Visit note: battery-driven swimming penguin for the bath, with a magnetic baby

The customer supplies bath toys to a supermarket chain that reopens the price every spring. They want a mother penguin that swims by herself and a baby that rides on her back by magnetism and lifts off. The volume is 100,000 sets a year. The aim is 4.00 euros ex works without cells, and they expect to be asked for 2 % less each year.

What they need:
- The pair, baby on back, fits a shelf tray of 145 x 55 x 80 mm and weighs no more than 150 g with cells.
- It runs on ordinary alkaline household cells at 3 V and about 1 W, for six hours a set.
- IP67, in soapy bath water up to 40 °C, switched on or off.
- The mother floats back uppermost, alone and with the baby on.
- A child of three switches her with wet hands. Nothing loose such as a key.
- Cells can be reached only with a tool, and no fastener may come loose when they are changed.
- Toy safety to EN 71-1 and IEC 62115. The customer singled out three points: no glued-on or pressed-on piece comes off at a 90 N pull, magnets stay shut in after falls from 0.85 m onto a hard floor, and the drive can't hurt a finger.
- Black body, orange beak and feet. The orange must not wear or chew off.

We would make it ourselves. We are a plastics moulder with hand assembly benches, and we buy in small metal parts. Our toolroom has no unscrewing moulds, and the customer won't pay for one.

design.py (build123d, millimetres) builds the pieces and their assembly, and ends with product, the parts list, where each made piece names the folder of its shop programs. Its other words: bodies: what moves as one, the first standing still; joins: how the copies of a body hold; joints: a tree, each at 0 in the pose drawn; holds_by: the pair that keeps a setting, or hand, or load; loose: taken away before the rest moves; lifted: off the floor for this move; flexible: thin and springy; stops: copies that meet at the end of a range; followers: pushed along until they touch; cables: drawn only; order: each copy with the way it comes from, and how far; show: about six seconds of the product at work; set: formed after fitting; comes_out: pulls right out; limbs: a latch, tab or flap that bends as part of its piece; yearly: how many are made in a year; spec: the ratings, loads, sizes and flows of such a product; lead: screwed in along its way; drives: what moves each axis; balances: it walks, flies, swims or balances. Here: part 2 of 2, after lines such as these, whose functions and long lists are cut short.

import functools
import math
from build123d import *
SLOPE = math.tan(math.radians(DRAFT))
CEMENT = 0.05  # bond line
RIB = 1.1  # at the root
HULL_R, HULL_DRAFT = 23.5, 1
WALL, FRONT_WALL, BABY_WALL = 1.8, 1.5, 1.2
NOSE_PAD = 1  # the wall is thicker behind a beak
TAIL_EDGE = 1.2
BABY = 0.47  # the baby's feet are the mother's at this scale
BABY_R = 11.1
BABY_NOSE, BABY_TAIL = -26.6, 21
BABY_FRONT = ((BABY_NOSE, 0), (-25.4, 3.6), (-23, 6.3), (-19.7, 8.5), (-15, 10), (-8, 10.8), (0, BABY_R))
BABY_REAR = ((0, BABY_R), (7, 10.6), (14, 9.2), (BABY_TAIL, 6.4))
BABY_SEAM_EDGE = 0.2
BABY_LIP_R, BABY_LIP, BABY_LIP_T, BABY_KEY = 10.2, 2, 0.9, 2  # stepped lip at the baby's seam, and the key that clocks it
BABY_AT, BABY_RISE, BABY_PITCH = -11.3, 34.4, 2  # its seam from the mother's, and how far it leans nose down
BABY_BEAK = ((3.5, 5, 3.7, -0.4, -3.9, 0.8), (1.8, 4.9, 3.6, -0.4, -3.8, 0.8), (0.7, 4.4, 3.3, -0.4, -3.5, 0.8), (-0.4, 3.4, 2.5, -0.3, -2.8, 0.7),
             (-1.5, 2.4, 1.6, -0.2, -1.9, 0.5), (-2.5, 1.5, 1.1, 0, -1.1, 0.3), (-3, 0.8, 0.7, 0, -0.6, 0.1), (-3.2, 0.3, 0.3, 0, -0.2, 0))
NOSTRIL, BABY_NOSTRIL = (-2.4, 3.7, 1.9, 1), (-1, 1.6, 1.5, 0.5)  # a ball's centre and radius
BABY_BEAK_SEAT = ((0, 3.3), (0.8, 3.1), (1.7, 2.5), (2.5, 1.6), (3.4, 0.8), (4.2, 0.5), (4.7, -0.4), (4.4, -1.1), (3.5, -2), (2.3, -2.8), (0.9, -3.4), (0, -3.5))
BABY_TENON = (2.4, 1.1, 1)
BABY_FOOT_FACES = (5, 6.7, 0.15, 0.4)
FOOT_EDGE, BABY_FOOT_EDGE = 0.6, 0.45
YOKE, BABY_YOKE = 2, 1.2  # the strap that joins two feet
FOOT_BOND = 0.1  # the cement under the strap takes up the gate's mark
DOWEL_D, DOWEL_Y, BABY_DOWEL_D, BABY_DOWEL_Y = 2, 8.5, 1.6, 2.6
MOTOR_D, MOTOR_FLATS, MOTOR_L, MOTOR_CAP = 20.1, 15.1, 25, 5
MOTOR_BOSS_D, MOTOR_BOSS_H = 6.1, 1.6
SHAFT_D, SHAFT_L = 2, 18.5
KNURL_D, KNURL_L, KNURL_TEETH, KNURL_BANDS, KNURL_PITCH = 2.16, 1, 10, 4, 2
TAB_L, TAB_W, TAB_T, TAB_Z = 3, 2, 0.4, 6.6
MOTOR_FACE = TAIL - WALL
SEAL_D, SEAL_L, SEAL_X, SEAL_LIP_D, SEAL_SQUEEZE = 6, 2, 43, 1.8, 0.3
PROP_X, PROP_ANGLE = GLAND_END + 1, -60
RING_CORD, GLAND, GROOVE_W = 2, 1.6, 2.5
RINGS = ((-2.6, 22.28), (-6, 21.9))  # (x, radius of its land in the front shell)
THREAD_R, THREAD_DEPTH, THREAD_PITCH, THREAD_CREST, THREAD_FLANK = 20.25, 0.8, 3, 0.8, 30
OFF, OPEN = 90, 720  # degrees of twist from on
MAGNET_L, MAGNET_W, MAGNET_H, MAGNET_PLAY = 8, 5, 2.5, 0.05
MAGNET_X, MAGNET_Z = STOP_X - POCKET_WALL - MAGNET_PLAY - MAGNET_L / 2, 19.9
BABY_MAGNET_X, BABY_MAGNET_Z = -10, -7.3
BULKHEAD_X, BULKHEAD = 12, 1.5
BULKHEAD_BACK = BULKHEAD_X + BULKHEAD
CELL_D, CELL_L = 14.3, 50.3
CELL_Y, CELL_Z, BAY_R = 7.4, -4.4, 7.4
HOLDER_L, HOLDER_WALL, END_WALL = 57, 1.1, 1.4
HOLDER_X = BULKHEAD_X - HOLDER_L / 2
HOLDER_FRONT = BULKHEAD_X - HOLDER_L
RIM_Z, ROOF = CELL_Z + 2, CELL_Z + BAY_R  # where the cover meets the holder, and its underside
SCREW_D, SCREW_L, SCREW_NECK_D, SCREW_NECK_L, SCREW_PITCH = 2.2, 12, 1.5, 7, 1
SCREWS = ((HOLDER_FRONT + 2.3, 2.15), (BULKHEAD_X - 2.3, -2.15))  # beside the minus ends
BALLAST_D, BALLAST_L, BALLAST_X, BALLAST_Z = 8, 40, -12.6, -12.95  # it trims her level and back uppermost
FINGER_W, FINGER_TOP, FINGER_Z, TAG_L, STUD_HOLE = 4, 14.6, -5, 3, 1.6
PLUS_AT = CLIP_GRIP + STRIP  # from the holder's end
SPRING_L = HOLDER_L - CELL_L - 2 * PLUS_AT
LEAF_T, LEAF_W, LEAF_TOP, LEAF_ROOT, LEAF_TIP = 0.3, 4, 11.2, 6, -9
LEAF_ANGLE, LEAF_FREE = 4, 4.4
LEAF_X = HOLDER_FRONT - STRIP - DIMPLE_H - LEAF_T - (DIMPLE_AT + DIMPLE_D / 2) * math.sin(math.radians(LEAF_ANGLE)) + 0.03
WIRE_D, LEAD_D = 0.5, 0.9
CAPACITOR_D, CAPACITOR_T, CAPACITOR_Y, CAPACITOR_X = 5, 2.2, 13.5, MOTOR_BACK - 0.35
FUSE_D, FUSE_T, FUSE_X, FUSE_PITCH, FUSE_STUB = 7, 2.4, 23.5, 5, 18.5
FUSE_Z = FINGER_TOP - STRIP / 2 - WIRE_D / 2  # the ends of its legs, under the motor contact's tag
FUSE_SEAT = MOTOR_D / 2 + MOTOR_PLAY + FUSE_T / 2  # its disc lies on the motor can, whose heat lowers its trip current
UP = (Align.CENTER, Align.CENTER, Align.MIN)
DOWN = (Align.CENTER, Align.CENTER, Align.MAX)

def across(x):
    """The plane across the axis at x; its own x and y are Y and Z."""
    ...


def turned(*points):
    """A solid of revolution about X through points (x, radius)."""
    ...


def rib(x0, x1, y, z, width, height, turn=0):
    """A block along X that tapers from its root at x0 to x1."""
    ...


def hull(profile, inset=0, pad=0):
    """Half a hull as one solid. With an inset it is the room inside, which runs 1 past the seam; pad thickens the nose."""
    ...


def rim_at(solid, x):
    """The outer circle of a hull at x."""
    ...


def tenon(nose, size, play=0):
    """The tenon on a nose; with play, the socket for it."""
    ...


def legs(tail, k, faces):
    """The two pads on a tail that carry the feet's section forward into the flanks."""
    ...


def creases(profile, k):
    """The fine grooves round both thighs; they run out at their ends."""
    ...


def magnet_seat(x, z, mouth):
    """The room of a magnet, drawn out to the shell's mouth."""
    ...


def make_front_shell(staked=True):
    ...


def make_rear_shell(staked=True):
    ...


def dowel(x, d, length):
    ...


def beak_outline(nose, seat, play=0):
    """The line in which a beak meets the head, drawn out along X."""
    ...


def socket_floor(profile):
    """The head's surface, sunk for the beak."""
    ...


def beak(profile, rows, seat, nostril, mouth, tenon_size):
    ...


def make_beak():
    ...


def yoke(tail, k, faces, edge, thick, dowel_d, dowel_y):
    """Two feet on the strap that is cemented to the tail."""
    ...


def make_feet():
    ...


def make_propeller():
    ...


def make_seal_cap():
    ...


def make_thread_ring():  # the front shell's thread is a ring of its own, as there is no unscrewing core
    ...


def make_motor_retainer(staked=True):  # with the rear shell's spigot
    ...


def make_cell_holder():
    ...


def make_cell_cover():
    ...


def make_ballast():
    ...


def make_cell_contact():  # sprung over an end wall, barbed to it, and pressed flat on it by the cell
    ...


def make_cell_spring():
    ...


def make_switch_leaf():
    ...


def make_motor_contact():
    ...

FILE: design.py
def make_baby_front_shell():
    with BuildPart() as ribs:  # the magnet's cradle
        back = BABY_MAGNET_X + MAGNET_L / 2
        for side in (1, -1):
            add(rib(BABY_NOSE + 3, back, side * (MAGNET_W + RIB) / 2, BABY_MAGNET_Z - 1, RIB + 0.4, MAGNET_H + 2))
        add(rib(BABY_NOSE + 3, back, 0, BABY_MAGNET_Z - 1, RIB + 0.2, MAGNET_H + 2))
        add(hull(BABY_FRONT, BABY_WALL / 2), mode=Mode.INTERSECT)
    with BuildPart() as shell:
        add(hull(BABY_FRONT))
        fillet(rim_at(shell, 0), BABY_SEAM_EDGE)
        add(beak_outline(BABY_NOSE, BABY_BEAK_SEAT, CEMENT) - socket_floor(BABY_FRONT), mode=Mode.SUBTRACT)
        add(hull(BABY_FRONT, BABY_WALL, NOSE_PAD), mode=Mode.SUBTRACT)
        add(turned((-BABY_LIP - 0.1, 0), (-BABY_LIP - 0.1, BABY_LIP_R - 0.03), (0, BABY_LIP_R), (0, 0)), mode=Mode.SUBTRACT)
        add(rib(-BABY_LIP - 0.2, -BABY_LIP / 2, 0, BABY_R - BABY_WALL + 0.3, BABY_KEY, 0.6))
        add(ribs)
        add(magnet_seat(BABY_MAGNET_X, BABY_MAGNET_Z, 0), mode=Mode.SUBTRACT)
        add(tenon(BABY_NOSE, BABY_TENON))
    return shell.part


def make_baby_rear_shell():
    back, top = BABY_MAGNET_X + MAGNET_L / 2 + MAGNET_PLAY, BABY_MAGNET_Z + MAGNET_H / 2 + MAGNET_PLAY
    lip = BABY_LIP_R - CEMENT - 0.03
    inside = lip - BABY_LIP_T
    with BuildPart() as finger:  # it shuts the magnet in
        add(rib(BABY_TAIL - 1, BABY_MAGNET_X, 0, top - 1.3, RIB + 0.6, 6))
        with BuildSketch(Plane.XZ):
            Polygon((BABY_NOSE, top + 0.3), (back, top), (back, top - 1.8), (-BABY_LIP, -inside - 0.2), (-BABY_LIP, -BABY_R), (BABY_NOSE, -BABY_R), align=None)
        extrude(amount=MAGNET_W, both=True, mode=Mode.SUBTRACT)
        add(hull(BABY_REAR, BABY_WALL / 2) + turned((BABY_NOSE, 0), (BABY_NOSE, lip - 0.3), (0, lip - 0.3), (0, 0)), mode=Mode.INTERSECT)
    with BuildPart() as shell:
        add(hull(BABY_REAR))
        fillet(rim_at(shell, 0), BABY_SEAM_EDGE)
        fillet(rim_at(shell, BABY_TAIL), TAIL_EDGE * BABY)
        add(creases(BABY_REAR, BABY), mode=Mode.SUBTRACT)
        add(legs(BABY_TAIL, BABY, BABY_FOOT_FACES))
        add(hull(BABY_REAR, BABY_WALL) & turned((0, 0), (0, inside), (BABY_TAIL, inside - BABY_TAIL * SLOPE), (BABY_TAIL, 0)), mode=Mode.SUBTRACT)
        add(turned((0, inside), (0, lip + 0.03), (-BABY_LIP + 0.3, lip), (-BABY_LIP, lip - 0.2), (-BABY_LIP, inside + 0.03)))
        add(rib(-BABY_LIP - 0.2, -BABY_LIP / 2 + 0.1, 0, lip, BABY_KEY + 2 * CEMENT, 3), mode=Mode.SUBTRACT)
        add(finger)
        for side in (1, -1):
            add(Pos(0, side * BABY_DOWEL_Y) * dowel(BABY_TAIL, BABY_DOWEL_D, BABY_YOKE))
    return shell.part


def make_baby_beak():
    return beak(BABY_FRONT, BABY_BEAK, BABY_BEAK_SEAT, BABY_NOSTRIL, False, BABY_TENON)


def make_baby_feet():
    with BuildPart() as feet:
        add(yoke(BABY_TAIL, BABY, BABY_FOOT_FACES, BABY_FOOT_EDGE, BABY_YOKE, BABY_DOWEL_D, BABY_DOWEL_Y))
    return feet.part


# Bought parts


def make_motor():
    with BuildPart() as motor:
        for less, top, length in ((0, 0, MOTOR_L - MOTOR_CAP), (1, MOTOR_CAP - MOTOR_L, MOTOR_CAP)):  # can and end cap
            with BuildSketch(Plane.XY.offset(top)):
                Circle((MOTOR_D - less) / 2)
                Rectangle(MOTOR_D + 1, MOTOR_FLATS - less, mode=Mode.INTERSECT)
            extrude(amount=-length)
        fillet(motor.faces().sort_by(Axis.Z)[-1].edges(), 0.9)
        Cylinder(MOTOR_BOSS_D / 2, MOTOR_BOSS_H, align=UP)
        Cylinder(SHAFT_D / 2 + 0.02, 2 * MOTOR_BOSS_H + 2, mode=Mode.SUBTRACT)
        with Locations((0, 0, -MOTOR_L)):
            Cylinder(MOTOR_BOSS_D / 2, TAB_L / 2, align=DOWN)
            with GridLocations(2 * TAB_Z, 0, 2, 1):
                Box(TAB_T, TAB_W, TAB_L, align=DOWN)
    return motor.part


def make_motor_shaft():
    with BuildPart() as shaft:
        with Locations((0, 0, SHAFT_L)):
            Cylinder(SHAFT_D / 2, SHAFT_L + MOTOR_BOSS_H + 0.9, align=DOWN)
        chamfer(shaft.edges().group_by(Axis.Z)[-1], 0.2)
        for band in range(KNURL_BANDS):
            with BuildSketch(Plane.XY.offset(SHAFT_L - 0.6 - band * KNURL_PITCH)):
                with PolarLocations(KNURL_D / 2 - 0.2, KNURL_TEETH):
                    RegularPolygon(0.2, 4)
            extrude(amount=-KNURL_L)
    return shaft.part


def make_shaft_seal():
    r, lip = (SEAL_D + SEAL_SQUEEZE) / 2, SEAL_LIP_D / 2
    with BuildPart() as seal:  # the lip faces the water
        add(turned((0, lip + 0.4), (0, r - 0.2), (0.3, r), (SEAL_L, r), (SEAL_L, r - 0.9), (0.8, r - 1), (0.8, lip + 0.8), (SEAL_L - 0.2, lip + 0.4), (SEAL_L - 0.4, lip), (SEAL_L - 0.7, lip)))
    return seal.part


def make_body_ring(land=RINGS[0][1]):  # as stretched into its groove
    with BuildPart() as ring:
        Torus(land - GLAND + RING_CORD / 2, RING_CORD / 2)
    return ring.part


def make_inner_body_ring():
    return make_body_ring(RINGS[1][1])


def make_cell():
    with BuildPart() as cell:
        Cylinder(CELL_D / 2, CELL_L - 1.2, align=UP)
        fillet(cell.edges().filter_by(GeomType.CIRCLE), 0.45)
        Cylinder(2.55, CELL_L, align=UP)
    return cell.part


def make_screw():
    with BuildPart() as screw:
        with BuildSketch(Plane.XZ):
            with BuildLine():
                Polyline((2.1, 1), (2.1, 0), (SCREW_NECK_D / 2, 0), (SCREW_NECK_D / 2, -SCREW_NECK_L), (SCREW_D / 2, -SCREW_NECK_L),
                         (SCREW_D / 2, 0.6 - SCREW_L), (SCREW_NECK_D / 2, -SCREW_L), (0, -SCREW_L), (0, 1.8), (1.3, 1.8))
                RadiusArc((1.3, 1.8), (2.1, 1), 1.2)
            make_face()
        revolve(axis=Axis.Z)
        with Locations((0, 0, 1.8)):
            for turn in (0, 90):
                Box(2.2, 0.5, 1, rotation=(0, 0, turn), align=DOWN, mode=Mode.SUBTRACT)
    return screw.part


def make_magnet():
    with BuildPart() as magnet:
        Box(MAGNET_L, MAGNET_W, MAGNET_H)
        chamfer(magnet.edges(), 0.2)
    return magnet.part


def make_capacitor():
    with BuildPart() as capacitor:
        Cylinder(CAPACITOR_D / 2, CAPACITOR_T)
        fillet(capacitor.edges().filter_by(GeomType.CIRCLE), CAPACITOR_T / 2 - 0.1)
        for side in (1, -1):
            at = side * (TAB_Z - (TAB_T + WIRE_D) / 2)
            with BuildLine() as leg:
                FilletPolyline((-CAPACITOR_Y - TAB_W / 2, at), (-8, at), (-3.5, side * 1.25), (-1, side * 1.25), radius=1)
            with BuildSketch(Plane(leg.line @ 0, z_dir=leg.line % 0)):
                Circle(WIRE_D / 2)
            sweep(path=leg.line)
    return capacitor.part


def make_fuse():
    with BuildPart() as fuse:
        Cylinder(FUSE_D / 2, FUSE_T)
        fillet(fuse.edges().filter_by(GeomType.CIRCLE), FUSE_T / 2 - 0.2)
        for side, end in ((1, BULKHEAD_BACK + 1), (-1, FUSE_STUB)):
            y, bend = side * FUSE_PITCH / 2, -FUSE_D / 2 - 0.5
            top = (y + CELL_Y - FUSE_PITCH / 2, FUSE_Z - FUSE_SEAT)
            with BuildLine() as leg:
                FilletPolyline((end - FUSE_X, *top), (bend, *top), (bend, y, 0), (-1, y, 0), radius=0.6)
            with BuildSketch(Plane(leg.line @ 0, z_dir=leg.line % 0)):
                Circle(WIRE_D / 2)
            sweep(path=leg.line)
    return fuse.part


if __name__ == "__main__":
    mother = Location((0, 0, HULL_R))
    baby = mother * Location((BABY_AT, 0, BABY_RISE), (0, -BABY_PITCH, 0))
    motor = mother * Location(Plane((MOTOR_FACE, 0, 0), (0, 0, 1), (1, 0, 0)))
    cell, screw, magnet, cell_contact, cell_spring, motor_contact = make_cell(), make_screw(), make_magnet(), make_cell_contact(), make_cell_spring(), make_motor_contact()
    bays = [mother * Location((HOLDER_X - side * (HOLDER_L / 2 - PLUS_AT), side * CELL_Y, CELL_Z), (0, side * 90, 0)) for side in (1, -1)]  # from minus to plus
    assembly = Compound(children=[
        mother * make_rear_shell(),  # Rear shell-1
        mother * Pos(FOOT_BOND, 0, 0) * make_feet(),  # Feet-1
        mother * Pos(SEAL_X, 0, 0) * make_shaft_seal(),  # Shaft seal-1
        mother * Pos(SEAL_X + SEAL_L, 0, 0) * make_seal_cap(),  # Seal cap-1
        motor * make_motor(),  # Motor-1
        motor * make_motor_shaft(),  # Motor shaft-1
        mother * Location((PROP_X, 0, 0), (PROP_ANGLE, 0, 0)) * make_propeller(),  # Propeller-1
        mother * make_motor_retainer(),  # Motor retainer-1
        *[mother * Pos(BULKHEAD_BACK, y, 0) * motor_contact for y in (CELL_Y, -CELL_Y)],  # Motor contact
        mother * Location(across(CAPACITOR_X)) * Pos(CAPACITOR_Y, 0, 0) * make_capacitor(),  # Capacitor-1
        mother * Pos(FUSE_X, 0, FUSE_SEAT) * make_fuse(),  # Fuse-1
        mother * Location(across(RINGS[0][0])) * make_body_ring(),  # Body ring-1
        mother * Location(across(RINGS[1][0])) * make_inner_body_ring(),  # Inner body ring-1
        mother * make_cell_holder(),  # Cell holder-1
        mother * Pos(BALLAST_X, 0, BALLAST_Z) * make_ballast(),  # Ballast-1
        *[mother * Location((BULKHEAD_X, y, 0), (0, 0, 180)) * cell_contact for y in (CELL_Y, -CELL_Y)],  # Cell contact
        *[mother * Pos(HOLDER_FRONT, y, 0) * cell_contact for y in (CELL_Y, -CELL_Y)],  # Cell contact
        *[bay * cell_spring for bay in bays],  # Cell spring
        *[bay * Pos(0, 0, SPRING_L) * cell for bay in bays],  # Cell
        mother * make_cell_cover(),  # Cell cover-1
        *[mother * Pos(x, y, ROOF + HOLDER_WALL) * screw for x, y in SCREWS],  # Cover screw
        mother * make_front_shell(),  # Front shell-1
        mother * make_beak(),  # Beak-1
        mother * Pos(LEAF_X, 0, 0) * make_switch_leaf(),  # Switch leaf-1
        mother * make_thread_ring(),  # Thread ring-1
        mother * Pos(MAGNET_X, 0, MAGNET_Z) * magnet,  # Magnet-1
        baby * make_baby_front_shell(),  # Baby front shell-1
        baby * make_baby_rear_shell(),  # Baby rear shell-1
        baby * make_baby_beak(),  # Baby beak-1
        baby * Pos(FOOT_BOND, 0, 0) * make_baby_feet(),  # Baby feet-1
        baby * Pos(BABY_MAGNET_X, 0, BABY_MAGNET_Z) * magnet,  # Magnet-2
    ])


def spot(x, y=0, z=0):
    """A place on the mother, as she lies on the floor."""
    return [x, y, z + HULL_R]


BLACK, ORANGE, WHITE = "#22222b plastic", "#e8861c plastic", "white plastic"
FORE, AFT, ABOVE = [-1, 0, 0], [1, 0, 0], [0, 0, 1]
BABY_AFT = [math.cos(math.radians(BABY_PITCH)), 0, math.sin(math.radians(BABY_PITCH))]
MOTOR = "small brushed DC motor 130, 3 V, 8000 rpm, 3.2 ohm, 18.5 mm shaft with a cross-knurled end"

product = {
    "name": "Swimming penguin bath toy with magnetic baby",
    "yearly": 100000,
    "pieces": {
        "Front shell": {"folder": "front_shell", "material": "ABS", "finish": BLACK, "set": True},
        "Rear shell": {"folder": "rear_shell", "material": "ABS", "finish": BLACK, "set": True},
        "Beak": {"folder": "beak", "material": "ABS", "finish": ORANGE},
        "Feet": {"folder": "feet", "material": "ABS", "finish": ORANGE},
        "Propeller": {"folder": "propeller", "material": "PP", "finish": "#dcd21e plastic"},
        "Seal cap": {"folder": "seal_cap", "material": "acetal (POM)", "finish": WHITE},
        "Thread ring": {"folder": "thread_ring", "material": "ABS", "finish": WHITE},
        "Motor retainer": {"folder": "motor_retainer", "material": "ABS", "finish": WHITE, "set": True},
        "Cell holder": {"folder": "cell_holder", "material": "ABS", "finish": WHITE},
        "Cell cover": {"folder": "cell_cover", "material": "ABS", "finish": WHITE},
        "Ballast": {"folder": "ballast", "material": "mild steel S235", "finish": "zinc steel"},
        "Cell contact": {"folder": "cell_contact", "material": "phosphor bronze", "finish": "nickel", "flexible": True},
        "Cell spring": {"folder": "cell_spring", "material": "spring steel", "finish": "nickel"},
        "Switch leaf": {"folder": "switch_leaf", "material": "phosphor bronze", "finish": "nickel", "flexible": True},
        "Motor contact": {"folder": "motor_contact", "material": "phosphor bronze", "finish": "nickel", "flexible": True},
        "Baby front shell": {"folder": "baby_front_shell", "material": "ABS", "finish": BLACK},
        "Baby rear shell": {"folder": "baby_rear_shell", "material": "ABS", "finish": BLACK},
        "Baby beak": {"folder": "baby_beak", "material": "ABS", "finish": ORANGE},
        "Baby feet": {"folder": "baby_feet", "material": "ABS", "finish": ORANGE},
        "Motor": {"bought": MOTOR, "material": "steel", "finish": "zinc steel", "grams": 16.6},
        "Motor shaft": {"bought": MOTOR, "material": "stainless steel", "finish": "steel", "grams": 0.5},
        "Shaft seal": {"bought": "lip seal 2 x 6 x 2, NBR, greased", "material": "rubber NBR", "finish": "black rubber", "grams": 0.05},
        "Body ring": {"bought": "O-ring 40 x 2, silicone 40 Shore A, with PTFE grease", "material": "silicone", "finish": "white rubber"},
        "Inner body ring": {"bought": "O-ring 39 x 2, silicone 40 Shore A, with PTFE grease", "material": "silicone", "finish": "white rubber"},
        "Cell": {"bought": "CELL AA", "finish": "#2f6db5 paint", "grams": 23},
        "Cover screw": {"bought": "captive pan-head screw for plastics 2.2 x 12, waisted, 5 of thread", "material": "stainless steel 304", "finish": "stainless steel",
                        "threads": [{"male": True, "d": SCREW_D, "pitch": -SCREW_PITCH, "from": [0, 0, -SCREW_NECK_L], "to": [0, 0, -SCREW_L]}]},
        "Magnet": {"bought": "block magnet 8 x 5 x 2.5, neodymium N42, nickel plated", "material": "neodymium", "finish": "nickel", "grams": 0.75},
        "Capacitor": {"bought": "ceramic disc capacitor 100 nF 50 V", "material": "ceramic", "finish": "#c8782a paint", "grams": 0.15},
        "Fuse": {"bought": "resettable PTC fuse 0.5 A hold, 1 A trip, 6 V, radial leads", "material": "epoxy", "finish": "#d8b030 paint", "grams": 0.3},
    },
    "bodies": {
        "rear": ["Rear shell-1"],
        "rotor": ["Motor shaft-1", "Propeller-1"],
        "front": ["Front shell-1", "Beak-1", "Switch leaf-1", "Thread ring-1", "Magnet-1"],
        "baby": ["Baby front shell-1", "Baby rear shell-1", "Baby beak-1", "Baby feet-1", "Magnet-2"],
    },
    "joins": [
        ["Feet-1", "Rear shell-1", "glue"],
        ["Seal cap-1", "Rear shell-1", "press"],
        ["Rear shell-1", "Seal cap-1", "stake"],
        ["Motor retainer-1", "Rear shell-1", "glue"],  # all round, as it seals the hull; only the cells are meant to be changed
        ["Motor retainer-1", "Motor contact-1", "stake"],
        ["Motor retainer-1", "Motor contact-2", "stake"],
        ["Capacitor-1", "Motor-1", "solder"],
        ["Fuse-1", "Motor contact-1", "solder"],
        ["Propeller-1", "Motor shaft-1", "press"],
        ["Ballast-1", "Cell holder-1", "glue"],  # epoxy, as for the magnets; the other bonds are solvent cement
        *[[f"Cell contact-{n}", "Cell holder-1", "snap"] for n in (1, 2, 3, 4)],
        ["Cell spring-1", "Cell contact-3", "solder"],
        ["Cell spring-2", "Cell contact-2", "solder"],
        # The cover is screwed to the holder, which has 0.1 of play all along its guides. About 11 N pull both out, on no joint of their own
        ["Cell cover-1", "Motor retainer-1", "snap"],
        ["Beak-1", "Front shell-1", "glue"],
        ["Front shell-1", "Switch leaf-1", "stake"],
        ["Magnet-1", "Thread ring-1", "glue"],
        ["Thread ring-1", "Front shell-1", "glue"],  # the cement is laid in the seat, beyond the step, and on the pocket's ribs
        ["Magnet-2", "Baby front shell-1", "glue"],
        ["Baby rear shell-1", "Baby front shell-1", "glue"],
        ["Baby beak-1", "Baby front shell-1", "glue"],
        ["Baby feet-1", "Baby rear shell-1", "glue"],
    ],
    "joints": [
        {"name": "propeller", "type": "hinge", "on": "rear", "moves": "rotor", "at": spot(MOTOR_FACE), "axis": AFT},
        # On at 0, off from 20 degrees, sealed by both rings to a third of a turn, and apart within two turns
        {"name": "twist", "type": "screw", "pitch": THREAD_PITCH, "on": "rear", "moves": "front", "at": spot(0), "axis": FORE, "range": [0, OPEN],
         "comes_out": True, "lifted": True, "holds_by": ["Body ring-1", "Front shell-1"]},
        {"name": "baby", "type": "slide", "on": "front", "moves": "baby", "at": spot(MAGNET_X, 0, HULL_R), "axis": ABOVE, "range": [0, 25], "loose": True},
    ],
    "stops": [{"joint": "twist", "at": 0, "between": ["Thread ring-1", "Motor retainer-1"]}],
    "limbs": [{"name": "switch", "of": "Switch leaf-1", "box": [[-1, -HULL_R, LEAF_TIP - 1], [4, HULL_R, LEAF_ROOT]],
               "at": spot(LEAF_X + LEAF_T / 2, 0, LEAF_ROOT), "axis": [0, -1, 0], "range": [0, LEAF_FREE]}],
    "followers": [{"joint": "switch", "between": ["switch", "Cell contact-3", "Cell contact-4", "Cell holder-1", "Cell cover-1"], "toward": 1}],
    # Rated is the motor's best efficiency and peak its stall on two cells. Swimming takes 0.7 mN m at 4500 rpm, 0.1 of it in the seal.
    "drives": [{"joint": "propeller", "by": ["Motor-1", "Motor shaft-1"], "rated": 0.00055, "peak": 0.00175, "speed": 31800}],
    # With alkaline cells she weighs 96 % of the water that her hull holds out, and 91 % with the baby; heavier cells would sink her.
    # Alone she floats level, with her centre of gravity 3.1 under the axis, and the propeller's 0.6 mN m heels her 9 degrees.
    # With the baby it is 1.7 under the axis: she lies 5 to 6 degrees nose down, her back awash, and heels 13 to 15 degrees.
    "balances": True,
    # One rail: two AA cells in series, 3 V; 0.33 A swimming, 0.75 A jammed. The motor needs no driver, and twisting back is the stop.
    # By itself the fuse holds 0.41 A in a 40 C bath and trips by 1 A; the can's heat lowers both, and tests have to settle its rating.
    # A jam that doesn't trip it leaves the can at about 80 C.
    # Plus: cell 1, cell contact 1, motor contact 1, fuse, red lead, upper motor tab; 100 nF lies across the tabs. Leads are 28 AWG.
    # Minus: lower motor tab, black lead, motor contact 2, cell contact 2, spring 2, cell 2, cell contact 4, switch leaf, cell contact 3, spring 1, cell 1.
    # Out of the hull the holder is an open circuit.
    "cables": [
        {"d": LEAD_D, "finish": "red plastic", "through": [["rear", spot(FUSE_STUB, CELL_Y - FUSE_PITCH, FUSE_Z), FORE],
                                                            ["rear", spot(BULKHEAD_BACK + 0.9, 0, TAB_Z + TAB_T / 2), [0, 0, -1]]]},
        {"d": LEAD_D, "finish": "black plastic", "through": [["rear", spot(BULKHEAD_BACK + 2, -CELL_Y - 1, FINGER_TOP - 0.5), [0, -1, -1]],
                                                              ["rear", spot(BULKHEAD_BACK + 2, -13.5, 0), [0, 0, -1]],
                                                              ["rear", spot(BULKHEAD_BACK + 0.9, -6, -11), [0, 1, 0]],
                                                              ["rear", spot(BULKHEAD_BACK + 0.9, 0, -TAB_Z - TAB_T / 2), [0, 0.3, 1]]]},
    ],
    "order": [
        {"put": ["Rear shell-1"]},
        {"put": ["Feet-1"], "from": AFT, "travel": 15},
        {"group": "drive", "steps": [
            {"put": ["Motor retainer-1"]},
            {"put": ["Motor contact-1", "Motor contact-2"], "from": AFT, "travel": 10},
            {"put": ["Fuse-1"], "from": AFT, "travel": 15},
            {"group": "motor", "steps": [{"put": ["Motor-1", "Motor shaft-1"]}, {"put": ["Capacitor-1"], "from": FORE, "travel": 10}]},
            {"put": ["@motor"], "from": AFT, "travel": 20},
        ]},
        {"put": ["@drive"], "from": FORE, "travel": 65},
        {"put": ["Shaft seal-1"], "from": AFT, "travel": 30},  # from outside and in plain view, over a thimble that covers the knurl
        {"put": ["Seal cap-1"], "from": AFT, "travel": 30},
        {"put": ["Propeller-1"], "from": AFT, "travel": 25},
        {"put": ["Body ring-1"], "from": FORE, "travel": 20},
        {"put": ["Inner body ring-1"], "from": FORE, "travel": 20},
        {"group": "battery", "steps": [
            {"put": ["Cell holder-1"]},
            {"put": ["Ballast-1"], "from": ABOVE, "travel": 25},
            {"put": ["Cell contact-1", "Cell contact-4"], "from": ABOVE, "travel": 15},
            {"group": "minus 1", "steps": [{"put": ["Cell contact-3"]}, {"put": ["Cell spring-1"], "from": AFT, "travel": 5}]},
            {"put": ["@minus 1"], "from": ABOVE, "travel": 15},
            {"group": "minus 2", "steps": [{"put": ["Cell contact-2"]}, {"put": ["Cell spring-2"], "from": FORE, "travel": 5}]},
            {"put": ["@minus 2"], "from": ABOVE, "travel": 15},
            {"put": ["Cell-1", "Cell-2"], "from": ABOVE, "travel": 20},
            {"put": ["Cell cover-1"], "from": ABOVE, "travel": 15},
            {"put": ["Cover screw-1", "Cover screw-2"], "from": ABOVE, "travel": SCREW_L + 2},
        ]},
        {"put": ["@battery"], "from": FORE, "travel": 35},
        {"group": "head", "steps": [
            {"put": ["Front shell-1"]},
            {"put": ["Beak-1"], "from": FORE, "travel": 15},
            {"put": ["Switch leaf-1"], "from": AFT, "travel": 50},
            {"group": "nut", "steps": [{"put": ["Thread ring-1"]}, {"put": ["Magnet-1"], "from": FORE, "travel": 15}]},
            {"put": ["@nut"], "from": AFT, "travel": 35},
        ]},
        {"put": ["@head"], "path": [[-OPEN / 360 * THREAD_PITCH, 0, 0], [-50, 0, 0]], "lead": THREAD_PITCH, "at": spot(0)},
        {"group": "chick", "steps": [
            {"put": ["Baby front shell-1"]},
            {"put": ["Magnet-2"], "from": BABY_AFT, "travel": 18},
            {"put": ["Baby rear shell-1"], "from": BABY_AFT, "travel": 15},
            {"put": ["Baby feet-1"], "from": BABY_AFT, "travel": 8},
            {"put": ["Baby beak-1"], "from": [-v for v in BABY_AFT], "travel": 8},
        ]},
        {"put": ["@chick"], "from": ABOVE, "travel": 20},
    ],
    "show": [
        {"move": {"baby": 20, "propeller": 720}, "seconds": 0.7, "steady": True},
        {"move": {"twist": OFF}, "seconds": 0.8},
        {"move": {"twist": 0}, "seconds": 0.8},
        {"move": {"baby": 0, "propeller": 1620}, "seconds": 0.9, "steady": True},
        {"move": {"propeller": 4680}, "seconds": 3, "steady": True},
    ],
    "spec": {"grams": 135, "size": [130, 47, None], "volts": 3, "watts": 1, "run_hours": 6, "ip": 67},
}
